**Product**
A desktop screw driving robot. It fetches small screws one at a time, carries each to a taught point on a product and drives it to a set torque.

**Who needs it, and why**
Small electronics assemblers, who now drive screws by hand and get missed, slanted and over-tight ones. One operator loads products and tends two or three machines.

**Work**
- Working volume 160 × 230 × 70 mm
- First product: a phone-sized housing, 72 × 160 × 10 mm, loaded by hand from above and clamped. Its holder can be exchanged and returns to the same place. A hold-down cut for each product can be added.
- Up to 3 kg on the product's place
- M1.6 pan heads (ISO 7045) now, M2 later by changing small parts
- Tightening torque up to 0.5 N m, at 1000 rpm
- One 6 mm long screw every 4 s, fetching included, at the farthest point
- Return to a taught point within 0.05 mm
- No more than 50 N on the product while driving

**Place**
- Bench space 440 mm wide and 550 mm deep, moving parts included; 700 mm high
- No more than 35 kg, for two people to lift
- Dry indoor workshop; loose screws will fall on the machine
- 220 V mains, 350 W; compressed air at 0.4 MPa

**Safety and service**
- An emergency stop cuts motion power, starts no movement and does not drop the screw. Power returns only on a deliberate reset.
- An earth point for the operator's wrist strap
- Fuses and controls reachable with the machine standing on its bench

**Business**
- 200 machines a year
- Works cost aim: 4,000 euros
- Processes and suppliers are open

## Design

## What 4 seconds and 50 newtons ask for

The longest move is 230 mm. At 500 mm/s and 5 m/s² it takes 230/500 + 0.1 = 0.56 s, or 1.12 s there and back. The head goes 14.5 mm down to the presenter and 39.5 mm down to the product. Both ways that is 108 mm, or 0.54 s at 200 mm/s. A 6 mm M1.6 screw takes 6/0.35 = 17 turns, or 1.03 s at 1000 rpm. The sum is 2.7 s, which leaves 1.3 s for the ramps of Z and for seating.

The loaded table weighs about 2.4 + 3 = 5.4 kg. It needs 27 N to accelerate and about 8 N for drag: 35 N.

## Who moves: product or head?

| Choice | Taken | Alternative, and why it loses |
|---|---|---|
| Long axis | The table moves in Y | A moving column with beam and head weighs at least 7.9 kg: 39.5 + 8 = 47.5 N, above the 43 N that the motor has left at speed |
| Beam support | One column, rear left | A second column, even 58 wide, must clear the fixture's frame, which can open to x = 155 wherever the table stands. The width becomes 238 + 155 + 58 = 451 mm, over 440 |
| X and Y drive | Belt, 40 mm a turn | A 10 mm lead screw needs 3000 rpm for 500 mm/s, the belt 750 rpm. A stepper has little torque at 3000 |
| Z drive | Ball screw, 10 mm lead | A belt on a 20-tooth pulley gives 0.55/0.00637 = 86 N at standstill; the screw gives 90 N even at full speed. Z needs 60 N, so the belt leaves less in hand |
| Motors | Steppers, homed on sensors | Servos add encoders and dearer drives, against the cost aim |

The column is an 88 × 58 mm hollow section with 5 mm walls. A 41 N thrust acts 162 mm ahead of it. Over 293 mm of height, with only the walls counted, it tilts 6642 × 293/(69,000 × 712,000) = 0.04 mrad, which lifts the bit by less than 0.01 mm. The beam's twist comes on top.

## Three driven axes

| Axis | Needs | Has at speed | Guide |
|---|---|---|---|
| Y | 35 N | 43 N | 15 mm rail, two blocks |
| X | 4.1 kg × 5 m/s² = 21 N; with 8 N of drag 29 N | 43 N | the same |
| Z | 60 N against its springs | 90 N | 12 mm rail, two blocks |

X and Y share motor, pulley, idler, belt clamp and saddle blocks. Each belt is tightened to 30 N a strand. At 35 N of drive the slack strand still holds 30 − 17.5 = 12.5 N. The clamp squeezes nine teeth into grooves narrower than they are, so a reversal has no play there. At 1/16 steps one step is 40/3200 = 0.0125 mm.

The Z motor stands behind the ball screw and drives it by a 1:1 belt. In line above the screw, its 82 mm with the brake would add to the head's height. A tension spring carries the roughly 1.3 kg of slide and driver, so they do not drop without power.

With the float pressed in, the springs push Z up with as much as 60 N. Without current that would turn the ball screw back, with 60 × 0.010/6.28 = 0.1 N m. The brake under the motor closes without current and holds 0.4 N m.

## Letting the screw sink without losing the point

An M1.6 screw sinks 5.8 mm/s at 1000 rpm. A rigid head would have to match that exactly. Instead the driver floats 9 mm on springs, and I estimate 18 to 41 N at the bit.

Plain posts in a 20 mm long guide with 0.02 mm of play would let the tip, 128 mm below, swing 0.13 mm. The float therefore runs on a preloaded 12 mm rail block. The posts pass through 7 mm holes with 0.5 mm a side, and only centre the springs and stop the downward travel; two long screws stop it upward.

The nose arm is dowelled to the same bracket that pilots the driver, which puts the nose on the bit's axis. The tip's bore is 3.3 mm for heads of 2.9 to 3.2. At 0.8 bar of vacuum it holds the smallest head with 6.6 mm² × 0.08 MPa = 0.5 N; a 5 g screw weighs 0.05 N. The tip is sprung over 4 mm and comes off with a hand-turned cap.

## Holding a phone-sized housing

The acetal nest has a 74 × 162 mm pocket, 11 deep, and sits on two dowels. A bar pushes the housing against the left wall. Its twin-rod cylinder gives 2 × (78.5 − 28.3) mm² × 0.4 MPa = 40 N at most. The bar can close to 70 mm, so a 72 mm housing is gripped.

A top frame slides 90 mm aside and then stands 4 mm clear of the pocket. Its four threads take the hold-down for each product.

## Pieces and how they are made

At 200 a year I pay for one tool only, the column's extrusion die. Cut from solid, the column would start as a 4.7 kg billet.

| Pieces | Material | Process and what it asks |
|---|---|---|
| Bed, beam, carriages, Z unit, fixture, shelf | 6061-T6 | Milled; seats that must agree are cut in one set-up, inside corners are rounded |
| Column | 6063-T6 | Extruded, sawn, milled; corner bosses for the threads |
| Shell and covers | DC01, 1.5 and 1.2 mm | Laser, bending, powder coat; the shell is welded |
| Tray, home flags | Galvanised DX51D | Laser, bending |
| Idler blocks; pins | 7075-T6; 42CrMo4 | Milled; turned |
| Nest, presenter stops | Acetal | Milled |
| Nose body and cap; gland | 303; brass | Turned; the body's flats are milled |
| Nose tip | 420 | Turned, hardened, ground |
| Shelf posts | 6061-T6 | Turned |
| Springs | Spring steel | Coiled |
| Stop and valve board | FR4 | Printed circuit board |

Bought: guides, motors with the Z brake, ball screw, a 0.5 N m clutch driver, screw presenter, PLC, touch screen, 24 V supply and air parts.

## Stops, leads and falling screws

Two relays in series cut the motion rails. Both fixture valves vent without current, so a stop starts no stroke. The vacuum stays on and keeps the screw. An earth bar has a way for the wrist-strap socket.

The fixture's carrier bends at 21.5 mm, so it holds only 4 mm leads and tube (5.4 diameters). The head's carrier bends at 60 mm and takes the driver's 7 mm lead. Rubber skins close both grommets that look up.

The electrics lie on a drawer behind the rear panel. Four screws free it while the machine stands on its feet.

## Building it up

1. Build the Y axis and column on the bed, lower the bed on to its side plates, then fit the shell.
2. Clamp the belt in full view, lower the carriage over it, and add table, fixture with its cable carrier, shelf and presenter.
3. Dowel the beam to the column; hang the Z unit, then the float and driver.
4. Fit the covers and the head's cable carrier, and slide in the wired drawer.

The table with its fixture, or the whole Z unit, lifts off its dowels for a belt change.

## Check against the brief

| Target | Verdict |
|---|---|
| 160 × 230 × 70 mm | Met in stroke; at least 3.8 mm remain to each buffer. But the presenter fills X up to −50 and the bit reaches 86, so the product gets 136 mm, a miss: X and its beam must grow 24 mm to the right. Over the nest only 40 mm of Z is free, which is a miss: the column must grow by 70 − 40 = 30 mm, and how the cable carriers run with the higher beam has to be worked out. Z can still travel at its present height, which keeps the 4 s |
| 440 × 550 × 700 mm | Met as drawn: about 397 × 500 × 638, cable loop included; 668 high with the longer column. To be checked with the longer beam and the guard round it |
| 35 kg | 30.3 kg as drawn; guard, longer column and longer beam must share the 4.7 kg left, to be weighed |
| 3 kg load | Met: 35 N needed, 43 N there |
| 0.5 N m, 1000 rpm | Met in turn: 0.3 N m while it runs at 1000 rpm, 0.5 N m at the peak as the screw seats |
| 72 × 160 × 10 mm housing, clamped; hold-down possible | Met across: the bar closes to 70 mm. Along, the pocket leaves 162 − 160 = 2 mm of play, too much for a taught point, a miss: the nest needs a spring that presses the housing against one end wall |
| Holder returns to its place | Dowelled; to be tested |
| M1.6; M2 later | M1.6 met by size. M2 needs a tip bored for 4.0 mm heads in the 5.5 mm shank; to be tested |
| 4 s a screw | 2.7 s before the ramps of Z and seating; to be tested |
| 0.05 mm | To be tested with the bit clear of the work, as each point is taught. Under thrust the float's tipping alone exceeds it, though the screw's point is then in its hole; whether the screw still goes in straight is to be tested too |
| 50 N | 41 N estimated; to be tested |
| 350 W | Fuses limit the 24 V side to 13 A, 312 W, which leaves 38 W for the supply's own loss; draw at the plug to be tested |
| 220 V, 0.4 MPa | Met by rating: switch 230 V, filter 250 V, regulators 0.7 MPa. The ejector's vacuum at 0.4 MPa is to be tested |
| Stop, reset, earth point | Provided; the Z brake holds 0.4 N m against the 0.1 N m of the springs. To be tested, above all how far the head springs back before the brake bites |
| Falling screws | The bed roofs the electrics and the grommets are closed; to be tested. Under the Y cover's left lip 8.5 mm is open to rail and belt: a brush strip must close it |
| Access to controls | Controls and mains fuse met as drawn; to be checked with the guard on. For the 24 V fuses the drawer must come out 145 mm; its leads have no slack for that yet, which has to be worked out |
| 4,000 euros | Not costed; steppers, shared X and Y pieces and a single tool serve it, guard and brake add to the cost |

Weak spots, of which the second and fourth stay open:
- Nothing measures the float's height. A torque signal before its time is taken for a high screw.
- The thrust acts ahead of the float's rail and tips it: I estimate a shift of 0.08 mm at the bit under 20 N, and more at 41 N. A longer rail with a second block has to be worked out.
- There is no encoder, so every stop is followed by homing.
- Only the taught program keeps Z from coming down on presenter or fixture. The PLC must bar these zones.
- The presenter handles screws to M4, but the nose cap's 5.7 mm hole keeps large heads out.

One more I do not accept: the work area is open, and the frame sweeps 30 mm behind the base. A hand can be caught there, and under the nose the Z brake still holds it after a stop, so safety is missed. Both need a guard whose door cuts the motion rails; each loading will then cost a reset and homing. It has 43 mm of width less the beam's growth, 50 mm of depth, 32 mm of height and, together with the longer column and beam, 4.7 kg, and must leave the controls and the strap socket free. How its door opens within the bench space, and how the presenter is refilled through it, has to be worked out.

The model that follows has neither the guard nor the longer column and beam; release waits for all three, and for the smaller changes named above.

design.py (build123d, millimetres) builds the pieces and their assembly, and ends with product, the parts list, where each made piece names the folder of its shop programs. Its other words: bodies: what moves as one, the first standing still; joins: how the copies of a body hold; joints: a tree, each at 0 in the pose drawn; stops: copies that meet at the end of a range; loops: pins that close a linkage; couples: gears, screws, belts and cables; springs: their two ends; cables: drawn only; order: each copy with the way it comes from, and how far; show: about six seconds of the product at work; yearly: how many are made in a year; spec: the ratings, loads, sizes and flows of such a product; drives: what moves each axis; tools: tool points with their payload. Part 1 of 6:

FILE: design.py
"""Desktop screw driving robot: a Y table on the base, an X beam on one column, a Z head with a floating driver and a vacuum nose."""
import math
from functools import cache
from itertools import product as pairs

from build123d import *


def grid(us, vs):
    return list(pairs(us, vs))


def both(half, middle=0):
    return middle - half, middle + half


def shifted(points, du=0, dv=0):
    return [(u + du, v + dv) for u, v in points]


def crosswise(points):
    return [(-v, u) for u, v in points]


# ---- Screws and holes
THREAD_PITCH = {3: 0.5, 4: 0.7, 5: 0.8, 6: 1, 8: 1.25}
CLEARANCE = {3: 3.4, 4: 4.5, 5: 5.5, 6: 6.6, 8: 9}
COUNTERBORE = {3: 6.5, 4: 8, 5: 9.5, 6: 11}
SUNK, SPOT_FACE = {3: 3.5, 4: 4.5, 5: 5.5, 6: 6.5}, 1.5
CLINCH_HOLE = 4.2  # for M3 nuts and standoffs
LEAD_IN = 0.4
DOWEL_D, DOWEL_TIGHT = 4, 3.98  # the hole that a dowel slips into, and the one that it is pressed into
DOWEL_SLOT = 6, 4.06  # length and width, for the second dowel of a pair

# ---- Base
BASE_W, BASE_D = 310, 470
SKIRT, KNEE, DECK = 8, 28, 115  # heights of the shell's lower edge, the panel's foot and the deck
LEAN = 35  # the panel, from upright
SHELL_T, COVER_T = 1.5, 1.2
EDGE_R, CORNER_R = 4, 14
SEAM = 0.2  # gap of a welded or butted sheet edge
SHEET_PLAY = 0.3  # a side, between a folded and coated cover and what it slides over
SIDE, FRONT, REAR = BASE_W / 2, -BASE_D / 2, BASE_D / 2
BROW = FRONT + (DECK - KNEE) * math.tan(math.radians(LEAN))  # where panel and deck meet
PANEL = Pos(0, FRONT, KNEE) * Rot(90 - LEAN, 0, 0)
SCREEN_AT, SCREEN_BEZEL, SCREEN_CUT, SCREEN_GLASS, SCREEN_DEEP = (-63, 49), (142, 92), (132, 80), (106, 66), 22
START_AT, STOP_AT, RESET_AT, ROCKER_AT, ESTOP_AT = (42, 26), (86, 26), (131, 50), (131, 18), (131, 84)
BUTTON_D, ESTOP_D, ROCKER_CUT = 19, 16, (13, 19.2)
NOTCH_X, NOTCH_TOP, PORT_Y, PORT_Z = (-22, 131), 24, -228, 16.5
USB_B_SHELL, USB_A_SHELL, SERIAL_SHELL = (12.2, 11), (14.6, 7.2), (17.6, 9.2)
USB_B_X, USB_A_X, SERIAL_X, USB_SCREWS, SERIAL_SCREWS = 10, 55, 94.5, 13.5, 12.5
FACET_Y, FACET_X, FACET_Z, FACET_BUTTONS = (-89, 31), 133.5, 87, 30
FACET_W = math.hypot(SIDE - FACET_X, DECK - FACET_Z)
FACET_TILT = math.degrees(math.atan2(DECK - FACET_Z, SIDE - FACET_X))
FACET = Pos((FACET_X + SIDE) / 2, sum(FACET_Y) / 2, (DECK + FACET_Z) / 2) * Rot(0, FACET_TILT, 0)
STRAP_SOCKET_AT, STRAP_SOCKET_D = (139, -130), 12
DECK_SCREWS = [(-126, -160), (-126, -149), (126, -160), (-110, 205), (110, 205)]
FLANK_SCREWS = [(-146, 41), (-118, 16)]
PRESENTER_LEAD_AT, PRESENTER_LEAD_D, CABLE_GLAND_D, GROMMET_HOLE = (-115, 88), 4.5, 12, 12

# ---- Frame
PLATE_T, DECK_GAP, BAR_W = 12, 10, 30
INNER = SIDE - SHELL_T - SHEET_PLAY
FLOOR = SKIRT + COVER_T
BED_TOP = DECK - SHELL_T - DECK_GAP
BED_UNDER = BED_TOP - PLATE_T
FRAME_Y = -165, REAR - COVER_T
SIDE_PLATE_X = INNER - PLATE_T / 2
SIDE_PLATE_H = BED_UNDER - FLOOR
BAR_Y = -145, 205
BED_SCREW_Y, BED_DOWEL_Y = (-108, 60, 215), (-153, 140)
BAR_SCREWS = grid(both(SIDE_PLATE_X), both(8))
FOOT_X, BOTTOM_SCREW_X = 100, 55
BOTTOM_SCREWS = grid(both(BOTTOM_SCREW_X), BAR_Y) + grid(both(SIDE_PLATE_X), [sum(BAR_Y) / 2])
REAR_SCREW_Z = 35, 75
FACET_ROOM = 104, FACET_Y[0] - 3, FACET_Y[1] + 3, 68  # x, y, y and z of the notch that the facet's buttons hang in

# ---- Electrics: the tray is a drawer, with the rear panel for its front
TRAY_Z, TRAY_GROOVE, TRAY_FLANGE = 25.5, 2.5, (140, 14)  # the groove's width and depth; the flange's half width and drop
TRAY_TOP = TRAY_Z + SHELL_T
TRAY_X, TRAY_Y = INNER - PLATE_T + TRAY_GROOVE - SHEET_PLAY, (-160, FRAME_Y[1])
TRAY_SCREWS = grid((-110, 0, 110), [17])  # x and z on the rear panel
SUPPLY_AT, SUPPLY_SIZE, SUPPLY_HOLES = (-78, -45), (115, 215, 30), grid(both(25), both(75))
DRIVE_AT, DRIVE_SIZE, DRIVE_HOLES = [(88, y) for y in (58, -2, -62)], (96, 56, 33), grid(both(44), [0])  # Z, X and Y
CONTROLLER_AT, CONTROLLER_SIZE, CONTROLLER_HOLES = (10, -45), (110, 56, 36), grid(both(51), [0])  # it stands crosswise, as do PLC, filter and earth bar
PLC_AT, PLC_SIZE, DIN_HOLES = (95, 153), (104, 72, 32), grid(both(61), [0])
FILTER_AT, FILTER_SIZE, FILTER_HOLES = (-54, 203), (38, 60, 26), grid([0], both(26))
EARTH_BAR_AT, EARTH_BAR_SIZE, EARTH_BAR_HOLES, EARTH_WAYS = (10, 50), (70, 9, 8), grid(both(31), [0]), [6.5 * (k - 3.5) for k in range(8)]
BOARD_AT, BOARD_SIZE, BOARD_HOLES, BOARD_LIFT = (-48, 132), (180, 84, 1.6), grid((-85, 0, 85), both(37)), 6
BOARD_PLUGS = {"supply": (-80, 0), "reset": (-53, 13), "logic": (-4, 14), "stop": (10, -13), "Y drive": (-25, 35), "X drive": (-11, 35), "returns": (15, 35), "signals": (56, 35),
               "Z drive": (-25, -35), "driver": (-11, -35), "presenter": (14, -35), "vacuum": (30, -35), "fixture": (59.5, -35)}
SHELL_EARTH_AT, BOTTOM_EARTH_AT, BED_EARTH_AT, STUD_D = (-200, 24), (-130, -200), (-40, -152), 4  # the coat is masked off 12 across round each earth point
TOOTHED_WASHER_T, TERMINAL_T, SPRING_WASHER_T = 0.5, 0.8, 0.9
TRAY_NUTS = [hole for at, holes in (*[(at, DRIVE_HOLES) for at in DRIVE_AT], (CONTROLLER_AT, crosswise(CONTROLLER_HOLES)), (PLC_AT, crosswise(DIN_HOLES)), (FILTER_AT, crosswise(FILTER_HOLES)),
                                    (EARTH_BAR_AT, crosswise(EARTH_BAR_HOLES))) for hole in shifted(holes, *at)]
INLET_AT, REAR_EARTH_AT, FAN_AT, AIR_INLET_AT = (-98, 71), (-62, 84), (11, 58), (120, 78)  # x and z on the rear panel
DRAIN_AT = AIR_INLET_AT[0], 33
INLET_SCREWS, FAN_SCREWS = grid(both(20), [0]), grid(both(25), both(25))

# ---- Miniature profile rails: width, height, hole pitch, counterbore depth; the block's top, gap, width, length, steel length, hole pitches, thread depth
RAILS = {15: (15, 10, 40, 4.5, 16, 4, 32, 42.1, 26.7, 20, 25, 4), 12: (12, 8, 25, 4.5, 13, 3, 27, 34.7, 21.7, 15, 20, 3.5), 9: (9, 6.5, 20, 3.5, 10, 2, 20, 39.9, 29.9, 16, 15, 3),
         "12 long": (12, 8, 25, 4.5, 13, 3, 27, 45.4, 32.4, 20, 20, 3.5)}
# ---- NEMA steppers: side, length, hole pitch, hole, its depth, pilot and its height, shaft and its length, front and rear cap
STEPPERS = {23: (56.4, 56, 47.14, 5.1, 5, 38.1, 1.6, 6.35, 21, 5, 14), 17: (42.3, 48, 31, 3, 4.5, 22, 2, 5, 24, 8, 9)}
SHAFT_FLAT, Z_BRAKE_L = 0.5, 34
# ---- GT2 belts: pitch, back and land from the pitch line, tooth depth
BELT_PITCH, BELT_BACK, BELT_LAND, BELT_TOOTH = 2, 0.38, 0.25, 0.7

# ---- The belt axes X and Y: u runs along the rail, v across it, w up from the plate
SEAT_DEEP = 3
BLOCK_TOP = RAILS[15][4] - SEAT_DEEP
BLOCK_U = both(22)
BELT_V, BELT_W, BELT_MID, PULLEY_TEETH = 27, 10, 7.2, 20
PULLEY_R = PULLEY_TEETH * BELT_PITCH / (2 * math.pi)
PULLEY_HUB = 7
IDLER_BEARING, IDLER_LENGTH, IDLER_TRAVEL = (4, 9, 4), BELT_W + 3, 6
IDLER_BLOCK_U, IDLER_BLOCK_L, IDLER_BLOCK_W, IDLER_BLOCK_T, IDLER_SCREW_U = -10, 36, 12, 6, -17  # u from the pin, away from the motor
IDLER_LOW = BELT_MID - IDLER_LENGTH / 2
CARRIAGE_T, CARRIAGE_HALF, WING_HALF, CARRIAGE_MID = 6, 45, 32, 8
SADDLE_SPAN, SADDLE_W, SADDLE_H, SADDLE_SCREW_U, SADDLE_SUNK = 57, 10, 15, 27, (4, 5.5)  # the heads' depth in table and Z plate
SADDLE_V = (CARRIAGE_MID - SADDLE_SPAN, -33), both(SADDLE_SPAN, CARRIAGE_MID)  # Y has both on its left, X one on each side
SADDLE_TOP = BLOCK_TOP + CARRIAGE_T + SADDLE_H
JAW_V, JAW_HALF, JAW_W, JAW_EAR, JAW_RELIEF, JAW_SCREW_U = BELT_V + 1, 9, (-11.5, 10), (20, 6), 1, 16  # its heights are from the carriage's underside
JAW_FACE = BELT_V + PULLEY_R - BELT_LAND - JAW_V
JAW_GROOVES, JAW_GROOVE_W, JAW_GROOVE_DEEP, JAW_SLIT = 9, 1, 0.8, 0.5  # teeth 1.2 wide and a web 0.63 thick are squeezed into these
JAW_SCREWS, JAW_WINDOW = grid(both(JAW_SCREW_U), [JAW_V]), (*both(JAW_HALF + 2.5), JAW_V - 6.5, JAW_V + 12.5)
BACKING_V, BACKING_T, BACKING_HEEL, BACKING_SCREWS = JAW_V + JAW_FACE + JAW_SLIT, 4, 2, grid(both(4.5), [2.5])
FLAG_U, FLAG_V, FLAG_W, FLAG_DROP, FLAG_SCREWS = 41.5, -23.3, 12, 15, [(0, 8), (0, 16)]
FLAG_OFF = COVER_T / 2 + 1  # from the blade's middle to the edge that it hangs beside
SENSOR_SCREWS = grid(both(4), [-11.5])
BUFFER_D, BUFFER_L, BUFFER_W, END_T = 8, 10, BLOCK_TOP + CARRIAGE_T / 2, 10
HOME_LEAD = 5  # a flag enters its sensor's beam so far before the buffer, and on the buffer still has 7 to go
HOME_U = BUFFER_L + CARRIAGE_HALF + FLAG_U - FLAG_W / 2 + HOME_LEAD  # from the end block to the sensor

# ---- Y axis
Y_COVER_X, Y_COVER_W, Y_COVER_TOP, Y_COVER_LIP = 52, 68, 134.5, 11
Y_ENDS = -146, 202  # inner faces of the end blocks
Y_COVER_SCREWS = grid(both(29.5), [120 - BED_TOP])
Y_END_SCREW_X, Y_END_H, Y_LIP_SCREW_H = 20, 29, 24.5
TABLE_Y, TABLE_L, TABLE_T = 34, 132, 8
Y_AXIS = Pos(Y_COVER_X - CARRIAGE_MID, 0, BED_TOP) * Rot(0, 0, -90)
Y_LAYOUT = dict(rail=-sum(Y_ENDS) / 2, length=330, motor=128, idler=-187, sensor=HOME_U - Y_ENDS[1], carriage=-TABLE_Y)  # along u
Y_RANGE = Y_ENDS[0] + BUFFER_L + CARRIAGE_HALF - TABLE_Y, Y_ENDS[1] - BUFFER_L - CARRIAGE_HALF - TABLE_Y  # 230 and 4 to each buffer
TABLE_Z = BED_TOP + SADDLE_TOP

# ---- Column and X axis
COLUMN_AT, COLUMN_W, COLUMN_D, COLUMN_WALL, COLUMN_BOSS = (-97, 149), 88, 58, 5, 18  # wall and bosses
COLUMN_BOLTS = grid(both((COLUMN_W - COLUMN_BOSS) / 2), both((COLUMN_D - COLUMN_BOSS) / 2))
COLUMN_DOWELS = [(-35.5, -8.5), (35.5, 8.5)]
COLUMN_SCREW = -35, 326
BEAM_X, BEAM_L, BEAM_Z, BEAM_H, BEAM_FRONT, BEAM_BACK = 6, 300, 397, 100, 75, 180
BEAM_PLATE_Y = COLUMN_AT[1] - COLUMN_D / 2 - PLATE_T
BEAM_INSIDE = BEAM_L / 2 - COVER_T, BEAM_H / 2 - COVER_T
COLUMN_H = BEAM_Z + BEAM_INSIDE[1] - BED_TOP
BEAM_BOLTS, BEAM_DOWELS = grid(both(33), both(34)), [(-35, 22), (35, -22)]  # from the column's middle
BEAM_END_X = BEAM_INSIDE[0] - END_T / 2
BEAM_COVER_Z, BEAM_END_SCREW_Z, BEAM_COVER_LIP, HOOD_FRONT = 30, 16, 12.5, 96.5
HOOD_TOP_X, HOOD_UNDER_X = (-137, -126, 137), (-30, 130)
REGULATOR_AT, REGULATOR_NECK = [(17, 151), (92, 151)], 20
EJECTOR_AT, EJECTOR_SCREWS = (30, 433), grid(both(30), [0])
HATCH_AT, HATCH_SIZE, HATCH_OPENING, HATCH_SCREWS = (EJECTOR_AT[0], 412), (112, 64), (88, 56), grid(both(50), both(23))  # in the hood's back
HOOD_WAY, HOOD_GROMMET_HOLE = (-92, 158), 25  # the cables come up from the column
HEAD_X = -54
X_AXIS = Pos(0, BEAM_PLATE_Y, BEAM_Z - CARRIAGE_MID) * Rot(90, 0, 0)
X_LAYOUT = dict(rail=BEAM_X, length=260, motor=124, idler=-116, sensor=BEAM_X - BEAM_INSIDE[0] + END_T + HOME_U, carriage=HEAD_X)  # along u
X_SENSOR_WAY = X_LAYOUT["sensor"] + 24, X_AXIS.position.Z + FLAG_V - 9  # x and z of the hole for its lead
X_RANGE = both(BEAM_INSIDE[0] - END_T - BUFFER_L - CARRIAGE_HALF, BEAM_X - HEAD_X)

# ---- Z unit: x from the head's middle
HEAD_W, HEAD_FRONT, HEAD_Z, BOX_BACK, BOX_UNDER = 74, 9, (318, 600), 145, 476
HEAD_NOTCH = 57, 351
VENT_Y, VENT_Z, VENT_L, VENT_W = (85, 118), [524 + 8 * k for k in range(7)], 22, 3
SPARE_HOLES, SPARE_HOLE_D = [(92, 581), (101, 581), (24, 593), (135, 593)], 2.5  # y and z in the right side
Z_PLATE_T, Z_PLATE_Z, Z_PLATE_HALF = 10, (320, 560), HEAD_W / 2 - COVER_T
Z_PLATE_Y = BEAM_PLATE_Y - SADDLE_TOP - Z_PLATE_T  # its front face
Z_COVER_SCREW_Z = 330, 424, 520
BOX_GROMMET_AT = 126, 586  # y and z on the left side
Z_RAIL_X, Z_RAIL_Z, Z_RAIL_L, Z_SEAT_DEEP, Z_BLOCK_Z = -16, 409.5, 175, 2, (415, 470)
Z_STROKE, OVERRUN = 70, 4
SLIDE_T, SLIDE_Z, SLIDE_HALF, SLIDE_NECK = 9, (322, 519), 32, (-27, -5)
SLIDE_Y = Z_PLATE_Y + Z_SEAT_DEEP - RAILS[12][4] - SLIDE_T  # its front face
SCREW_X, SCREW_Y, SCREW_D, SCREW_LEAD = 14, 42, 12, 10
FIXED_BEARING, FLOAT_BEARING = (8, 22, 7), (6, 19, 6)
LOWER_BLOCK_Z, UPPER_BLOCK_Z = (396, 406), (533, 550)
LOWER_BLOCK_X, UPPER_BLOCK_X, BLOCK_SEAT, BLOCK_ROOM = both(14), (-47, 17), 1.5, 0.5  # from the ball screw; the seats' depth, and their room on the right: blocks and rail lie against the left shoulders
BLOCK_REACH = Z_PLATE_Y + BLOCK_SEAT - SCREW_Y
RETAINER_Z = UPPER_BLOCK_Z[1] + 0.3  # the bearings stand proud of their block, so that the retainer clamps them
SHOULDER_Z = RETAINER_Z - 2 * FIXED_BEARING[2]
BEARING_SCREW_X, UPPER_SCREW_X = both(9), (-42, -20, 7)  # from the ball screw
RETAINER_T, RETAINER_SCREWS = 3, grid(both(12), both(12))
NUT_D, NUT_L, NUT_FLANGE, NUT_BLOCK_Z = 24, 35, (40, 26, 10), (490, 510)
NUT_SCREWS = [(16 * math.sin(math.radians(a)), 16 * math.cos(math.radians(a))) for a in (30, 150, 210, 330)]
TONGUE_T, TONGUE_SCREWS = 10, grid([Z_RAIL_X], both(5, sum(NUT_BLOCK_Z) / 2))
Z_BELT_SPAN, Z_PULLEY_TEETH, Z_BELT_W, Z_BELT_Z = 70, 30, 6, 579
Z_MOTOR_Y = SCREW_Y + Z_BELT_SPAN
MOTOR_PLATE_T, MOTOR_PLATE_SCREW_X, BOX_SCREW_X = 6, (-6, 30), both(11, 11)
BALANCE_X, BALANCE_Y, BALANCE_Z = -24, 23, (398, 541.5)
UPPER_BUFFER_AT, LOWER_BUFFER_AT = (-16, 52), (SCREW_X, 59)
Z_FLAG_X, Z_FLAG_Z = SLIDE_NECK[0] - FLAG_OFF, NUT_BLOCK_Z[1] + FLAG_W / 2
Z_SENSOR_Z = Z_FLAG_Z + FLAG_W / 2 + OVERRUN - HOME_LEAD
FLOAT_RAIL, FLOAT_RAIL_Z, FLOAT_RAIL_L, FLOAT_BLOCK_Z = "12 long", 357, 62, 352.5
FLOAT_FACE = SLIDE_Y + Z_SEAT_DEEP - RAILS[FLOAT_RAIL][4]  # the top of the block that the driver floats on
FLOAT_PLATE_T, FLOAT_PLATE_HALF, FLOAT_PLATE_H, FLOAT_PLATE_SUNK, FLOAT_REBATE, FLOAT_SCREW_X = 8, 21, 34, 3, 1, both(17)
POST_BLOCK_Z, POST_BLOCK_Y, POST_BLOCK_SCREWS = (356, 376), (11.5, 23), grid(both(27), [366])
POST_X, POST_Y, POST_D, POST_HOLE = 12, 17, 6, 7
FLOAT, TIP_TRAVEL = 9, 4

# ---- Driver and nose
BIT_Y = -13
BRACKET_Z, BRACKET_T, FLANGE_T, BRACKET_Y = 328, 8, 5, (-32, FLOAT_FACE)
BRACKET_TOP = BRACKET_Z + BRACKET_T
POST_L = POST_BLOCK_Z[1] - BRACKET_TOP
DRIVER_NECK, DRIVER_D, DRIVER_L = 26, 30, 124
DRIVER_THREAD_L, DRIVER_PILOT, DRIVER_NUT = 9, 24.5, (32, 3.5)
FLANGE_SCREWS = grid(both(17), [14])  # from the bit
STOP_BOLT_X, STOP_BOLT_Y = 21, 20
ARM_W, ARM_Y, ARM_FOOT = 14, (15, 24), (259, 267)
ARM_DOWEL_Y, ARM_HEAD_H = (12.5, 28.5), 9
NOSE_D, NOSE_L, NOSE_SPIGOT, NOSE_PORT_Z, NOSE_FLAT = 15, 14, (10, 12), -5, 6.5  # z from the arm's underside
NOSE_BORE, NOSE_GUIDE, NOSE_STUB_L = (7, 15), (5.5, 23), 5  # diameters and depths for the tip's collar and stem, and the cap's thread
GLAND_D, GLAND_H, SEAL_SEAT, BIT_HOLE, CAP_D, CAP_FLOOR = 14, 6, (6.6, 1.7), 4.3, 13, 1
TIP_Z, TIP_MOUTH, TIP_SHANK, TIP_PLAY = 228, 4.4, 5.5, 0.02
TIP_BORE, TIP_LEAD_IN = 3.3, 0.3  # takes any M1.6 pan head to ISO 7045, 2.9 to 3.2 across
BIT_D, BIT_POINT = 4, (2, TIP_Z + 2, 267.5)  # the thin end: diameter, from, to; with the tip pushed in, it stands 2 beyond the mouth
CABLE_TIES = [(-48, -31, 528), (-37, -50, 586), (-56, -52, 630), (-100, -3, 626), (-110, 39, 596)]
NOISE_FILTER_AT, DRIVER_LEAD_D, TUBE_D = (-44, -44, 558), 7, 4

# ---- Fixture: y from its middle
FIXTURE_Y, FIXTURE_Z, FIXTURE_T, FIXTURE_X, FIXTURE_HALF = 24, 174, 8, (-31, 142), 96
FIXTURE_TOP = FIXTURE_Z + FIXTURE_T
WINDOW = 65, 107, -75, 51
SPARE_THREADS = grid((126, 136), (-74, -66))
RISER_X, RISER_L, RISER_T, RISER_Y, RISER_SCREW_X = 35, 70, 10, (-46, 66), both(20)
RISER_H = FIXTURE_Z - TABLE_Z - TABLE_T
FRAME_RAIL_X, FRAME_RAIL_L, UPRIGHT_X, UPRIGHT_W, UPRIGHT_T, UPRIGHT_DROP, UPRIGHT_SUNK = 57, 140, 14.5, 33, 10, 12, 2.5
FRAME_Z, FRAME_T, FRAME_X, FRAME_Y_SPAN, FRAME_WINDOW, FRAME_SCREW_X = 201, 8, (-28, 65), (-124, 120), (-22, 60, -92, 106), both(7)
FRAME_LUG, RAIL_STOP_X = (-10, 32, 8), FRAME_RAIL_X + FRAME_RAIL_L / 2 + 4.5
HOLD_DOWN_SCREWS = shifted(grid(FRAME_SCREW_X, [-99]), UPRIGHT_X) + grid((-10, 45), [113])
FRAME_STROKE, RODLESS_Z, SLIDER, SLIDER_X = 90, 157, (35, 17), 4.5
SLIDER_PIN_D, SLIDER_PIN_Z, SLIDER_FLOAT = 4, 6, 1  # the pin that drives the frame stands above the cylinder's axis, and is free by so much each way across it
UPRIGHT_Y = FIXTURE_HALF + RAILS[9][4]  # their inner faces
RODLESS_Y = UPRIGHT_Y - SLIDER_FLOAT - SLIDER[1] / 2
RODLESS_CAP, HANGER_T, HANGER_SCREW_Y = 10, 6, (83, 91)
RODLESS_X = SLIDER_X - SLIDER[0] / 2 - RODLESS_CAP, SLIDER_X + FRAME_STROKE + SLIDER[0] / 2 + RODLESS_CAP
REED_AT, REED_SCREWS, REED_FLANGE = grid((SLIDER_X, SLIDER_X + FRAME_STROKE), [85]), grid(both(7), [0]), 2  # over the slider's two ends
HANGER_X = RODLESS_X[0] - HANGER_T / 2, RODLESS_X[1] + HANGER_T / 2
NEST_X, NEST_Y, NEST_H, NEST_POCKET, NEST_FLOOR = (-22, 62), (-88, 94), 17, (-16, 58, -80, 82), 6
NEST_SCREWS, NEST_WALL_SCREWS, NEST_SENSOR_AT, NEST_SLOT = grid((-6, 48), [-58]), grid((2, 44), [88]), (20, 38), (22, 76, 28, 5)
NEST_DOWELS = grid([46], both(30))
TABLE_KEY_HOLES = grid([Y_COVER_X + v - CARRIAGE_MID for v in SADDLE_V[0]], both(SADDLE_SCREW_U, TABLE_Y - FIXTURE_Y))  # let a key down to the table's screws
PUSH_STROKE, PUSHER_X, PUSHER_SCREW_Y, COMB_Z, COMB_T = 10, 81, both(16), 192, 8
TWIN_SIZE, TWIN_SCREWS, TWIN_PORTS = (52, 42, 17), grid((24, 54), [0]), [(60, -4.5), (22, -12.5)]
BAR_X, BAR_T, BAR_SPAN, BAR_SCREW_Y = 70, 6, (-66, 48), both(8)
VALVE_X, VALVE_SCREW_Y, VALVE_FEED_Y = 120, (-34, -8, 28), 38
FEED_SEAL, FEED_SEAT = (6, 1.5), (9, 1.15)  # the O-ring between plate and valves is squeezed 23%

# ---- Presenter and shelf
PRESENTER_X, PRESENTER_Y, PRESENTER_W, PRESENTER_H, STEP_X, STEP_H = (-213, -50), -1, 110, 126, -96, 76
PRESENTER_FOOT, PICK_X, DISC_R = 4, -57, 11
SHELF_X, SHELF_W, SHELF_Z, SHELF_T = (-238, -39), 120, 119, 8
SHELF_TOP = SHELF_Z + SHELF_T
SHELF_POSTS, SHELF_POST_D, SHELF_POST_H, POST_CHAMFER = grid((-135, -65), both(42, PRESENTER_Y)), 14, SHELF_Z - BED_TOP, 0.5
STOP_H, STOP_SCREW_Y, STOP_PLAY, STOP_TRAVEL = 15, both(48), 0.3, 4
LEFT_STOP, RIGHT_STOP = (22, 5), (10, 15)  # width, and the toes' reach along the presenter

# ---- Cable carriers: link pitch, height, width, wall, the most that a link bends, bend radius, free links
END_LINK_L, END_LINK_T, END_LINK_LIFT, END_LINK_SCREWS = 25, 2.5, 1, grid([19], both(4.5))
X_CARRIER = dict(pitch=28, high=20, wide=28, wall=4, bend=36, radius=60, links=11)
Y_CARRIER = dict(pitch=18, high=14, wide=26, wall=4, bend=52, radius=(FIXTURE_Z - DECK - 14) / 2 - END_LINK_LIFT, links=14)
X_CARRIER_Y, X_CARRIER_PINS = 163, (-28, -58)  # x of the fixed and the moving pin
Y_CARRIER_X, Y_CARRIER_PINS = -25, (4, -52)
X_CARRIER_AT = Pos(X_CARRIER_PINS[0], X_CARRIER_Y, BEAM_Z + BEAM_H / 2 + END_LINK_LIFT + X_CARRIER["high"] / 2) * Rot(90, 0, 0)
Y_CARRIER_AT = Pos(Y_CARRIER_X, Y_CARRIER_PINS[0], DECK + END_LINK_LIFT + Y_CARRIER["high"] / 2) * Rot(0, 0, -90) * Rot(90, 0, 0)
X_CARRIER_TOP = BEAM_Z + BEAM_H / 2 + 2 * (X_CARRIER["radius"] + END_LINK_LIFT) + X_CARRIER["high"]
Y_CARRIER_WAY, WIDE_GROMMET_HOLE = (Y_CARRIER_X, 66), 20  # behind its fixed end
# A skin closes both grommets that look up, so that no dropped screw reaches the electrics. Its piercings: x and y from its middle, and the lead's diameter
HOOD_LEADS = dict(driver=(-1, -5, DRIVER_LEAD_D), vacuum=(6.5, 0, TUBE_D), motor=(1, 5.5, 5), sensor=(-5.5, 3.5, 3))
FIXTURE_LEAD_D = 4  # the valves and the switches have a lead each, thin enough for the Y carrier's bend
DECK_LEADS = dict(air=(-4.5, 0, TUBE_D), valves=(0, 5, FIXTURE_LEAD_D), switches=(4.5, 0, FIXTURE_LEAD_D))
SKIN_T, BEND = 0.6, 3.5  # a lead bends with so many diameters of radius


def set_back(diameter, rise):
    """How far behind its piercing a lead comes up, if it is to lie level so far above the skin."""
    radius = BEND * diameter
    return radius - math.sqrt(radius ** 2 - max(radius - rise, 0) ** 2)


HOOD_RISERS = {name: (HOOD_WAY[0] + x - set_back(diameter, X_CARRIER_AT.position.Z - BEAM_Z - BEAM_H / 2), HOOD_WAY[1] + y) for name, (x, y, diameter) in HOOD_LEADS.items()}
DECK_RISERS = {name: (Y_CARRIER_WAY[0] + x, Y_CARRIER_WAY[1] + y + set_back(diameter, Y_CARRIER_AT.position.Z - DECK)) for name, (x, y, diameter) in DECK_LEADS.items()}
BED_LEADS = {name: (DECK_RISERS[name], diameter) for name, (_, _, diameter) in DECK_LEADS.items()} | dict(presenter=(PRESENTER_LEAD_AT, PRESENTER_LEAD_D), sensor=((-20, -Y_LAYOUT["sensor"]), 3))


# ---- Places on a face; each place's z points out of that face
def top(points, z):
    return [Pos(x, y, z) for x, y in points]


def under(points, z):
    return [Pos(x, y, z) * Rot(180, 0, 0) for x, y in points]


def front(points, y):
    return [Pos(x, y, z) * Rot(90, 0, 0) for x, z in points]


def back(points, y):
    return [Pos(x, y, z) * Rot(-90, 0, 0) for x, z in points]


def left(points, x):
    return [Pos(x, y, z) * Rot(0, -90, 0) for y, z in points]


def right(points, x):
    return [Pos(x, y, z) * Rot(0, 90, 0) for y, z in points]


def on(frames, places):
    return [frame * place for frame in (frames if isinstance(frames, list) else [frames]) for place in places]


def square(pitch):
    return grid(both(pitch / 2), both(pitch / 2))


def rail_holes(size, length):
    pitch = RAILS[size][2]
    count = int((length - 12) // pitch) + 1
    return [((k - (count - 1) / 2) * pitch, 0) for k in range(count)]


def block_holes(size, middles=(0,)):
    return [(u + du, v) for u in middles for du, v in grid(both(RAILS[size][9] / 2), both(RAILS[size][10] / 2))]


# ---- Sketches
def outline(*corners):
    """A polygon; a corner's third number is its radius."""
    with BuildSketch() as shape:
        Polygon(*[corner[:2] for corner in corners], align=None)
        for u, v, *radius in corners:
            if radius and radius[0]:
                fillet(shape.vertices().sort_by_distance((u, v, 0))[0], radius[0])
    return shape.sketch


def window(u0, u1, v0, v1, radius=0):
    return outline((u0, v0, radius), (u1, v0, radius), (u1, v1, radius), (u0, v1, radius))


def folded(points, thickness, outer_radius=None):
    """The section of a bent sheet: its outer face runs through the points, with the metal on their left."""
    with BuildSketch() as section:
        with BuildLine():
            FilletPolyline(*points, radius=outer_radius or 2 * thickness)
            offset(amount=thickness, side=Side.LEFT)
        make_face()
    return section.sketch


# ---- Features, made in the piece that is being built
def pad(sketch, plane, start, end, mode=Mode.ADD):
    extrude(plane.offset(start) * sketch, amount=end - start, dir=plane.z_dir, mode=mode)


def pocket(sketch, plane, start, end):
    pad(sketch, plane, start, end, Mode.SUBTRACT)


def block(xs, ys, zs, mode=Mode.ADD):
    with Locations((sum(xs) / 2, sum(ys) / 2, sum(zs) / 2)):
        Box(*(abs(b - a) for a, b in (xs, ys, zs)), mode=mode)


def boss(diameter, z0, z1, mode=Mode.ADD):
    with Locations((0, 0, (z0 + z1) / 2)):
        Cylinder(diameter / 2, abs(z1 - z0), mode=mode)


def turned(*profile):
    """A solid of revolution from (diameter, z) corners."""
    with BuildPart() as solid:
        with BuildSketch(Plane.XZ):
            Polygon(*[(d / 2, z) for d, z in profile], align=None)
        revolve(axis=Axis.Z)
    return solid.part


def sink(places, *profile):
    tool = turned((0, 0), *profile, *([(0, profile[-1][1])] if profile[-1][0] else []))
    with Locations(*places):
        add(tool, mode=Mode.SUBTRACT)


def drilled(places, diameter, depth):
    sink(places, (diameter, 0), (diameter, -depth))


def clearance(places, size, depth):
    drilled(places, CLEARANCE[size], depth)


def counterbored(places, size, depth, head=None):
    head = head or SUNK[size]
    sink(places, (COUNTERBORE[size], 0), (COUNTERBORE[size], -head), (CLEARANCE[size], -head), (CLEARANCE[size], -depth))


def tapped(places, size, depth):
    """The thread at its major diameter; the tap drill runs on three pitches."""
    core, floor = round(size - THREAD_PITCH[size], 1), depth + 3 * THREAD_PITCH[size]
    sink(places, (size, 0), (size, -depth), (core, -depth), (core, -floor), (0, -floor - 0.18 * core))


def reamed(places, diameter, depth):
    """An H7 seat with its lead-in."""
    sink(places, (diameter + 2 * LEAD_IN, 0), (diameter, -LEAD_IN), (diameter, -depth))


def blind_dowel(places, depth, diameter=DOWEL_D):
    sink(places, (diameter + 2 * LEAD_IN, 0), (diameter, -LEAD_IN), (diameter, -depth - 1), (diameter - 0.2, -depth - 1), (0, -depth - 1.7))


def slot(u, v, length, width, turn=0):
    with BuildSketch() as shape:
        with Locations((u, v)):
            SlotOverall(length, width, rotation=turn)
    return shape.sketch


def dowel_slot(hole, at):
    """Takes the second dowel of a pair, and points at the round hole that takes the first."""
    return slot(*at, *DOWEL_SLOT, math.degrees(math.atan2(hole[1] - at[1], hole[0] - at[0])))


def idler_place(frame, layout):
    """On the idler's axis; its x points away from the motor."""
    return frame * Pos(layout["idler"], BELT_V) * Rot(0, 0, 180)


def belt_axis_seats(frame, layout):
    """What the bed and the beam plate have for a rail, a motor, a sliding idler and a home sensor."""
    face, half = Plane(frame), layout["length"] / 2 + 4
    pocket(window(*both(half, layout["rail"]), -RAILS[15][0] / 2, RAILS[15][0] / 2 + 0.5, 3.5), face, -SEAT_DEEP, 0)  # the rail lies against the -v shoulder
    tapped(on(frame, top(shifted(rail_holes(15, layout["length"]), layout["rail"]), -SEAT_DEEP)), 3, PLATE_T - SEAT_DEEP)
    motor = (layout["motor"], BELT_V)
    pilot = STEPPERS[23][5] + 0.05
    sink(on(frame, under([motor], -PLATE_T)), (pilot + 2 * LEAD_IN, 0), (pilot, -LEAD_IN), (pilot, -2), (20, -2), (20, -PLATE_T))
    tapped(on(frame, under(shifted(square(STEPPERS[23][2]), *motor), -PLATE_T)), 4, PLATE_T)
    idler = idler_place(frame, layout)
    pocket(slot(IDLER_BLOCK_U, 0, IDLER_BLOCK_L + IDLER_TRAVEL + 0.2, IDLER_BLOCK_W + 0.2), Plane(idler), -IDLER_BLOCK_T, 0)
    tapped(on(idler, top([(IDLER_SCREW_U, 0)], -IDLER_BLOCK_T)), 5, PLATE_T - IDLER_BLOCK_T)
    tapped(on(frame, top(shifted(SENSOR_SCREWS, layout["sensor"], FLAG_V), 0)), 3, PLATE_T)


# ======== Base
def make_base_shell():
    """One blank: deck, panel, and two flanks that wrap round the front. The panel's edges are welded to the flanks, and stay square"""
    with BuildPart() as wedge:
        pad(outline((-SIDE, FRONT, CORNER_R), (SIDE, FRONT, CORNER_R), (SIDE, REAR), (-SIDE, REAR)), Plane.XY, SKIRT, DECK - EDGE_R)
        split(bisect_by=Plane(PANEL), keep=Keep.BOTTOM)
    walls = [face for face in wedge.faces() if abs(face.normal_at().Z) < 0.01 and face.normal_at().Y < 0.5]
    lean, flat_half = math.radians(LEAN), SIDE - EDGE_R
    with BuildSketch() as panel:
        inset, foot, rise = SHELL_T + SEAM, 1.2, CORNER_R / math.sin(lean)
        add(window(inset - SIDE, SIDE - inset, rise, (DECK - EDGE_R - KNEE) / math.cos(lean)))
        add(window(CORNER_R - SIDE, SIDE - CORNER_R, foot, rise))
        with Locations(*grid(both(SIDE - CORNER_R), [rise])):
            Ellipse(CORNER_R - inset, rise - foot)
    with BuildPart() as shell:
        for wall in walls:
            thicken(wall, amount=-SHELL_T)
        pad(folded([(SIDE, DECK - 20), (SIDE, DECK), (-SIDE, DECK), (-SIDE, DECK - 20)], SHELL_T, EDGE_R), Plane.XZ, -REAR, -BROW - 2.5)
        pad(folded([(BROW + 20, DECK), (BROW, DECK), (BROW - 20 * math.sin(lean), DECK - 20 * math.cos(lean))], SHELL_T, EDGE_R), Plane.YZ, -flat_half, flat_half)
        pad(panel.sketch, Plane(PANEL), -SHELL_T, 0)
        block(NOTCH_X, (FRONT, FRONT + SHELL_T), (SKIRT, NOTCH_TOP), Mode.SUBTRACT)
        block((NOTCH_X[1] - SEAM, NOTCH_X[1]), (FRONT, FRONT + SHELL_T), (SKIRT, KNEE), Mode.SUBTRACT)  # where the two flanks meet
        tilt = math.radians(FACET_TILT)
        block((FACET_X - SHELL_T * math.sin(tilt), SIDE), FACET_Y, (FACET_Z - SHELL_T * math.cos(tilt), DECK), Mode.SUBTRACT)
        for (u, v), (width, height) in ((SCREEN_AT, SCREEN_CUT), (ROCKER_AT, ROCKER_CUT)):
            pocket(window(*both(width / 2, u), *both(height / 2, v)), Plane(PANEL), -SHELL_T, 0)
        drilled(on(PANEL, top([START_AT, STOP_AT, RESET_AT], 0)), BUTTON_D + 0.2, SHELL_T)
        drilled(on(PANEL, top([ESTOP_AT], 0)), ESTOP_D + 0.2, SHELL_T)
        for opening in (window(*both(Y_COVER_W / 2 - 1, Y_COVER_X), Y_ENDS[0] - END_T - 0.5, Y_ENDS[1] + END_T + 0.5, 1),
                        window(Y_AXIS.position.X + FLAG_V - 17, Y_COVER_X, *both(10, -Y_LAYOUT["sensor"]), 1),  # the home sensor is unscrewed and lifted out here
                        window(*both(COLUMN_W / 2 + 0.5, COLUMN_AT[0]), *both(COLUMN_D / 2 + 0.5, COLUMN_AT[1]), 2)):
            pocket(opening, Plane.XY, DECK - SHELL_T, DECK)
        drilled(top(SHELF_POSTS, DECK), SHELF_POST_D + 1, SHELL_T)
        drilled(top([STRAP_SOCKET_AT], DECK), STRAP_SOCKET_D + 0.2, SHELL_T)
        drilled(top([PRESENTER_LEAD_AT], DECK), CABLE_GLAND_D + 0.2, SHELL_T)
        drilled(left([SHELL_EARTH_AT], -SIDE), STUD_D, SHELL_T)
        drilled(top([Y_CARRIER_WAY], DECK), WIDE_GROMMET_HOLE, SHELL_T)
        drilled(top([(Y_CARRIER_X + dx, Y_CARRIER_PINS[0] + dy) for dy, dx in END_LINK_SCREWS], DECK), CLINCH_HOLE, SHELL_T)
        clearance(top(DECK_SCREWS, DECK) + left(FLANK_SCREWS, -SIDE) + right(FLANK_SCREWS, SIDE), 4, SHELL_T)
    return shell.part


def make_button_facet():
    """Welded into the deck's right edge; its two cheeks close the ends of the notch."""
    half, tilt = (FACET_Y[1] - FACET_Y[0]) / 2, math.radians(FACET_TILT)
    apex = ((SIDE - FACET_X) * math.cos(tilt) - FACET_W / 2, (SIDE - FACET_X) * math.sin(tilt))
    root = both(FACET_W / 2)[0] + SHELL_T / math.tan(tilt), both(FACET_W / 2)[1] - SHELL_T * math.tan(tilt)
    with BuildPart() as facet:
        block(both(FACET_W / 2), both(half - 2 * SHELL_T), (-SHELL_T, 0))
        pad(folded([(-half, SHELL_T + 0.01), (-half, -SHELL_T), (half, -SHELL_T), (half, SHELL_T + 0.01)], SHELL_T), Plane.YZ, *root)
        for y in (-half, half - SHELL_T):
            pad(outline((root[0], SHELL_T), (root[1], SHELL_T), (*apex, EDGE_R)), Plane.XZ, y, y + SHELL_T)
        drilled(top(grid([0], both(FACET_BUTTONS)), 0), BUTTON_D + 0.2, SHELL_T)
    return facet.part


def make_port_panel():
    """Welded behind the notch in the front lip. Origin: in the machine's middle plane, at the sockets' mid-height, on the outer face."""
    x0, x1, reach = NOTCH_X[0] - SHELL_T, NOTCH_X[1] + SHELL_T, FRONT + SHELL_T - PORT_Y
    with BuildPart() as panel:
        pad(folded([(x1, reach), (x1, SHELL_T), (x0, SHELL_T), (x0, reach)], SHELL_T), Plane.XY, SKIRT - PORT_Z, KNEE - 1 - PORT_Z)
        for x, (width, height) in ((USB_B_X, USB_B_SHELL), (USB_A_X, USB_A_SHELL), (SERIAL_X, SERIAL_SHELL)):
            pocket(window(*both(width / 2 + SEAM, x), *both(height / 2 + SEAM), 1), Plane.XZ, -SHELL_T, 0)
        clearance(front(grid([*both(USB_SCREWS, USB_B_X), *both(USB_SCREWS, USB_A_X), *both(SERIAL_SCREWS, SERIAL_X)], [0]), 0), 3, SHELL_T)
    return panel.part


def make_rear_panel():
    with BuildPart() as panel:
        pad(outline((-INNER, SKIRT), (INNER, SKIRT), (INNER, DECK - SHELL_T - SEAM, 3), (-INNER, DECK - SHELL_T - SEAM, 3)), Plane.XZ, -COVER_T, 0)
        clearance(back(grid(both(SIDE_PLATE_X), REAR_SCREW_Z), COVER_T), 4, COVER_T)
        pocket(window(*both(13.75, INLET_AT[0]), *both(16, INLET_AT[1]), 2), Plane.XZ, -COVER_T, 0)  # IEC C14 with fuse
        drilled(back(shifted(INLET_SCREWS, *INLET_AT), COVER_T), CLINCH_HOLE, COVER_T)
        for k, length in zip(range(-3, 4), (36, 48, 54, 56, 54, 48, 36)):
            pocket(slot(FAN_AT[0], FAN_AT[1] + 7 * k, length, 4.5), Plane.XZ, -COVER_T, 0)
        clearance(back(shifted(FAN_SCREWS, *FAN_AT), COVER_T), 4, COVER_T)
        drilled(back([AIR_INLET_AT], COVER_T), 14.2, COVER_T)
        drilled(back([DRAIN_AT], COVER_T), TUBE_D + 1, COVER_T)
        clearance(back(TRAY_SCREWS, COVER_T), 3, COVER_T)
        drilled(back([REAR_EARTH_AT], COVER_T), STUD_D, COVER_T)
    return panel.part


def make_bottom_panel():
    nose = PORT_Y + SHELL_T + 0.5
    with BuildPart() as panel:
        pad(outline((-INNER, nose, CORNER_R), (INNER, nose, CORNER_R), (INNER, FRAME_Y[1] - SEAM), (-INNER, FRAME_Y[1] - SEAM)), Plane.XY, 0, COVER_T)
        clearance(top(BOTTOM_SCREWS, COVER_T), 4, COVER_T)
        clearance(top(grid(both(FOOT_X), BAR_Y), COVER_T), 6, COVER_T)
        drilled(top([BOTTOM_EARTH_AT], COVER_T), STUD_D, COVER_T)
        with BuildSketch() as vents:
            with Locations((0, -190)), GridLocations(12, 0, 19, 1):
                SlotOverall(36, 4, rotation=90)
        extrude(vents.sketch, amount=COVER_T, mode=Mode.SUBTRACT)
    return panel.part


def make_tray():
    """Runs in the side plates' grooves. With the rear panel's four screws out it draws back, fuses and PLC first, and the machine stays on its feet"""
    (y0, y1), (half, drop), ears = TRAY_Y, TRAY_FLANGE, TRAY_Y[1] - 2 * SHELL_T - 0.6
    with BuildPart() as tray:
        pad(folded([(y1, -drop), (y1, SHELL_T), (y0, SHELL_T)], SHELL_T), Plane.YZ, -half, half)
        pad(outline((-half, y0), (half, y0), (TRAY_X, y0 + 12), (TRAY_X, ears), (-TRAY_X, ears), (-TRAY_X, y0 + 12)), Plane.XY, 0, SHELL_T)
        clearance(top(shifted(SUPPLY_HOLES, *SUPPLY_AT), SHELL_T), 4, SHELL_T)
        drilled(top(TRAY_NUTS + shifted(BOARD_HOLES, *BOARD_AT), SHELL_T) + back(shifted(TRAY_SCREWS, 0, -TRAY_Z), y1), CLINCH_HOLE, SHELL_T)
    return tray.part


def make_side_plate():
    half, (y0, y1), notch = PLATE_T / 2, FRAME_Y, BAR_W / 2 + 4
    low = FACET_ROOM[3] - FLOOR
    with BuildPart() as plate:
        pad(outline((y0, PLATE_T), (BAR_Y[0] + notch, PLATE_T, 3.5), (BAR_Y[0] + notch, 0), (BAR_Y[1] - notch, 0), (BAR_Y[1] - notch, PLATE_T, 3.5), (y1, PLATE_T), (y1, SIDE_PLATE_H),
                    (FACET_ROOM[2], SIDE_PLATE_H), (FACET_ROOM[2], low, 8), (FACET_ROOM[1], low, 8), (FACET_ROOM[1], SIDE_PLATE_H), (y0, SIDE_PLATE_H)), Plane.YZ, -half, half)
        for opening in (window(-100, 15, 26, 46, 8), window(50, 178, 26, 62, 8)):
            pocket(opening, Plane.YZ, -half, half)
        for xs in ((-half, TRAY_GROOVE - half), (half - TRAY_GROOVE, half)):  # the tray's groove, in each face, so that left and right are one piece
            block(xs, FRAME_Y, (TRAY_Z - FLOOR, TRAY_Z + TRAY_GROOVE - FLOOR), Mode.SUBTRACT)
        tapped(right(shifted(FLANK_SCREWS, 0, -FLOOR), half), 4, PLATE_T)
        tapped(top(grid([0], BED_SCREW_Y), SIDE_PLATE_H), 6, 15)
        blind_dowel(top(grid([0], BED_DOWEL_Y), SIDE_PLATE_H), 8, DOWEL_TIGHT)
        tapped(under([(0, y + dy) for y in BAR_Y for dy in both(8)], PLATE_T), 5, 11)
        tapped(under([(0, sum(BAR_Y) / 2)], 0), 4, 9)
        tapped(back(grid([0], [z - FLOOR for z in REAR_SCREW_Z]), y1), 4, 9)
    return plate.part


def make_cross_bar():
    with BuildPart() as bar:
        pad(window(-INNER, INNER, *both(BAR_W / 2)), Plane.XY, 0, PLATE_T)
        counterbored(under(BAR_SCREWS, 0), 5, PLATE_T)
        tapped(under(grid(both(FOOT_X), [0]), 0), 6, PLATE_T)
        tapped(under(grid(both(BOTTOM_SCREW_X), [0]), 0), 4, PLATE_T)
    return bar.part


def make_bed_plate():
    """The datum of the machine: it carries the Y rail, the column and the shelf, and roofs the electrics. Origin: on its top face"""
    (y0, y1), (notch_x, notch_y0, notch_y1, _) = FRAME_Y, FACET_ROOM
    column_dowels, side_dowels = shifted(COLUMN_DOWELS, *COLUMN_AT), [grid([x], BED_DOWEL_Y) for x in both(SIDE_PLATE_X)]
    with BuildPart() as bed:
        pad(outline((-INNER, y0, 3), (INNER, y0, 3), (INNER, notch_y0), (notch_x, notch_y0, 10), (notch_x, notch_y1, 10), (INNER, notch_y1), (INNER, y1 - 1, 3), (-INNER, y1 - 1, 3)), Plane.XY, -PLATE_T, 0)
        pocket(window(*both(22, COLUMN_AT[0]), *both(20, COLUMN_AT[1]), 10), Plane.XY, -PLATE_T, 0)
        for at, diameter in BED_LEADS.values():  # smooth, and too close for a screw to pass
            reamed(top([at], 0), math.ceil(diameter + 1), PLATE_T)
        belt_axis_seats(Pos(0, 0, -BED_TOP) * Y_AXIS, Y_LAYOUT)
        tapped(top(grid(both(Y_END_SCREW_X, Y_COVER_X), (Y_ENDS[0] - END_T / 2, Y_ENDS[1] + END_T / 2)) + DECK_SCREWS + [BED_EARTH_AT], 0), 4, PLATE_T)
        tapped(top(SHELF_POSTS, 0), 5, PLATE_T)
        clearance(top(grid(both(SIDE_PLATE_X), BED_SCREW_Y), 0), 6, PLATE_T)
        clearance(top(shifted(COLUMN_BOLTS, *COLUMN_AT), 0), 8, PLATE_T)
        reamed(top(column_dowels[:1], 0) + under([hole for hole, _ in side_dowels], -PLATE_T), DOWEL_D, PLATE_T)
        for pair in (column_dowels, *side_dowels):
            pocket(dowel_slot(*pair), Plane.XY, -PLATE_T, 0)
        drilled(top([STRAP_SOCKET_AT], 0), 20, PLATE_T)
    return bed.part


COLUMN_WAY = 28, 52, 8  # the cables' way into the beam: width, height, corners
BEAM_SLOT_DEEP = 8.5

def make_column():
    """An extrusion with a boss in each corner; the cables rise inside it."""
    w, d, boss_u, boss_v = COLUMN_W / 2 - COLUMN_WALL, COLUMN_D / 2 - COLUMN_WALL, COLUMN_W / 2 - COLUMN_BOSS, COLUMN_D / 2 - COLUMN_BOSS
    beam = BEAM_Z - BED_TOP
    quarter = [(w, boss_v - 6, 2), (boss_u + 4, boss_v - 6, 3), (boss_u, boss_v, 3), (boss_u, d, 2)]
    half = quarter + [(-u, v, r) for u, v, r in quarter[::-1]]
    with BuildPart() as column:
        pad(window(*both(COLUMN_W / 2), *both(COLUMN_D / 2), 2), Plane.XY, 0, COLUMN_H)
        pocket(outline(*half, *[(-u, -v, r) for u, v, r in half]), Plane.XY, 0, COLUMN_H)
        tapped(under(COLUMN_BOLTS, 0), 8, 21)
        blind_dowel(under(COLUMN_DOWELS, 0), 8, DOWEL_TIGHT)
        tapped(front(shifted(BEAM_BOLTS, 0, beam), -COLUMN_D / 2), 6, 13)
        blind_dowel(front(shifted(BEAM_DOWELS[:1], 0, beam), -COLUMN_D / 2), 8)
        pocket(dowel_slot(*shifted(BEAM_DOWELS, 0, beam)), Plane.XZ, COLUMN_D / 2 - BEAM_SLOT_DEEP, COLUMN_D / 2)
        tapped(front([(COLUMN_SCREW[0], COLUMN_SCREW[1] - BED_TOP)], -COLUMN_D / 2), 4, 8)
        pocket(window(*both(COLUMN_WAY[0] / 2), *both(COLUMN_WAY[1] / 2, beam), COLUMN_WAY[2]), Plane.YZ, boss_u - 1, COLUMN_W / 2)
    return column.part


# ======== Pieces that the X and Y axes share
def carriage(saddles):
    """Lies on two blocks under the cover; a wing reaches out through the cover's slot to the saddle blocks."""
    low, high, flag_edge = min(saddles) - SADDLE_W / 2, max(saddles) + SADDLE_W / 2, FLAG_V + FLAG_OFF
    end = [(WING_HALF, low), (WING_HALF, flag_edge, 3.5), (CARRIAGE_HALF, flag_edge), (CARRIAGE_HALF, BELT_V - 10), (22, BELT_V - 10, 3.5)]
    end += [(22, BELT_V + 14, 3.5), (WING_HALF, BELT_V + 14), (WING_HALF, high)] if high > 0 else [(22, JAW_V + 4)]
    with BuildPart() as plate:
        pad(outline(*end, *[(-u, *rest) for u, *rest in end[::-1]]), Plane.XY, 0, CARRIAGE_T)
        pocket(window(*JAW_WINDOW, 2.5), Plane.XY, 0, CARRIAGE_T)
        counterbored(top(block_holes(15, BLOCK_U), CARRIAGE_T), 3, CARRIAGE_T, SPOT_FACE)
        clearance(top(JAW_SCREWS, CARRIAGE_T), 3, CARRIAGE_T)
        tapped(top(grid(both(SADDLE_SCREW_U), saddles), CARRIAGE_T), 4, CARRIAGE_T)
        reamed(top(grid([0], saddles), CARRIAGE_T), DOWEL_D, CARRIAGE_T)
        tapped(top(shifted(FLAG_SCREWS, FLAG_U, FLAG_V), CARRIAGE_T), 3, CARRIAGE_T)
    return plate.part


def make_y_carriage():
    return carriage(SADDLE_V[0])


def make_x_carriage():
    return carriage(SADDLE_V[1])


def make_saddle_block():
    with BuildPart() as saddle:
        block(both(WING_HALF), both(SADDLE_W / 2), (0, SADDLE_H))
        clearance(top(grid(both(SADDLE_SCREW_U), [0]), SADDLE_H), 4, SADDLE_H)
        reamed(top([(0, 0)], SADDLE_H), DOWEL_TIGHT, SADDLE_H)
    return saddle.part


def make_belt_jaw():
    """Stands inside the belt's loop, its two ears screwed under the carriage; its round grooves take the teeth of one strand."""
    (low, high), (ear, thick), web = JAW_W, JAW_EAR, JAW_FACE - JAW_RELIEF
    side = [(JAW_HALF, low), (JAW_HALF, -thick, 2.5), (ear, -thick), (ear, 0), (JAW_HALF, 0, 2.5), (JAW_HALF, high)]
    with BuildSketch() as grooves:
        with Locations((0, JAW_FACE)), GridLocations(BELT_PITCH, 0, JAW_GROOVES, 1):
            SlotOverall(2 * JAW_GROOVE_DEEP, JAW_GROOVE_W, rotation=90)
    with BuildPart() as jaw:
        pad(outline(*side, *[(-u, *rest) for u, *rest in side[::-1]]), Plane.XZ, -web, 4)
        block(both(JAW_HALF), (web, JAW_FACE), (low, -0.5))
        pocket(grooves.sketch, Plane.XY, low, 0)
        tapped(back(BACKING_SCREWS, web), 3, web + 4)
        tapped(top(grid(both(JAW_SCREW_U), [0]), 0), 3, thick)
    return jaw.part


def make_belt_backing():
    """A strap clamp: it rocks on its heel, and two screws across the belt squeeze the teeth into the jaw. Origin: on the face that lies on the belt's back."""
    with BuildPart() as backing:
        block(both(JAW_HALF), (0, BACKING_T), JAW_W)
        block(both(JAW_HALF), (-JAW_SLIT - JAW_RELIEF, 0), (JAW_W[1] - BACKING_HEEL, JAW_W[1]))
        clearance(back(BACKING_SCREWS, BACKING_T), 3, BACKING_T)
    return backing.part


IDLER_GROOVE = 3.2, IDLER_LOW + IDLER_LENGTH, 0.65  # DIN 6799 3.2: diameter, start, width
IDLER_SEAT, IDLER_SHANK, IDLER_HEAD, IDLER_SUNK = 5.5, 5.53, (8, 1), 1.2
IDLER_HEAD_Z = IDLER_SUNK - IDLER_BLOCK_T
IDLER_PIN_END, IDLER_PIN_TIP = IDLER_HEAD_Z - IDLER_HEAD[1], IDLER_GROOVE[1] + 2


def make_idler_block():
    """Is levered along its pocket until the belt pulls 30 N a strand, and locked by one screw from the open side. Origin: on the pin, in its top."""
    with BuildPart() as slide:
        pad(slot(IDLER_BLOCK_U, 0, IDLER_BLOCK_L, IDLER_BLOCK_W), Plane.XY, -IDLER_BLOCK_T, 0)
        pocket(slot(IDLER_SCREW_U, 0, CLEARANCE[5] + IDLER_TRAVEL, CLEARANCE[5]), Plane.XY, -IDLER_BLOCK_T, 0)
        reamed(top([(0, 0)], 0), IDLER_SEAT, IDLER_BLOCK_T)
        drilled(under([(0, 0)], -IDLER_BLOCK_T), IDLER_HEAD[0] + 0.5, IDLER_SUNK)
    return slide.part


def make_idler_pin():
    """Pressed into its block from below, up to its head."""
    (groove, start, wide), journal, head, (end, tip) = IDLER_GROOVE, IDLER_BEARING[0], IDLER_HEAD[0], (IDLER_PIN_END, IDLER_PIN_TIP)
    with BuildPart() as pin:
        add(turned((0, end), (head, end), (head, IDLER_HEAD_Z), (IDLER_SHANK, IDLER_HEAD_Z), (IDLER_SHANK, IDLER_LOW - LEAD_IN), (IDLER_SHANK - LEAD_IN, IDLER_LOW), (journal, IDLER_LOW),
                   (journal, start), (groove, start), (groove, start + wide), (journal, start + wide), (journal, tip - LEAD_IN), (journal - 2 * LEAD_IN, tip), (0, tip)))
    return pin.part


def make_home_flag():
    """The foot lies on z = 0; the blade hangs beside the plate's edge and passes through the sensor's slot."""
    with BuildPart() as flag:
        pad(folded([(21, COVER_T), (-COVER_T / 2, COVER_T), (-COVER_T / 2, -FLAG_DROP)], COVER_T, COVER_T + 1), Plane.YZ, *both(FLAG_W / 2))
        clearance(top(FLAG_SCREWS, COVER_T), 3, COVER_T)
    return flag.part


# ======== Y axis
def make_y_end_block():
    half = Y_COVER_W / 2 - COVER_T - SHEET_PLAY
    with BuildPart() as end:
        block(both(half), both(END_T / 2), (0, Y_END_H))
        tapped(left([(0, Y_LIP_SCREW_H)], -half) + right([(0, Y_LIP_SCREW_H)], half), 3, 5.5)
        counterbored(top(grid(both(Y_END_SCREW_X), [0]), Y_END_H), 4, Y_END_H)
        tapped(front(Y_COVER_SCREWS + [(0, BUFFER_W)], -END_T / 2), 3, END_T)
    return end.part
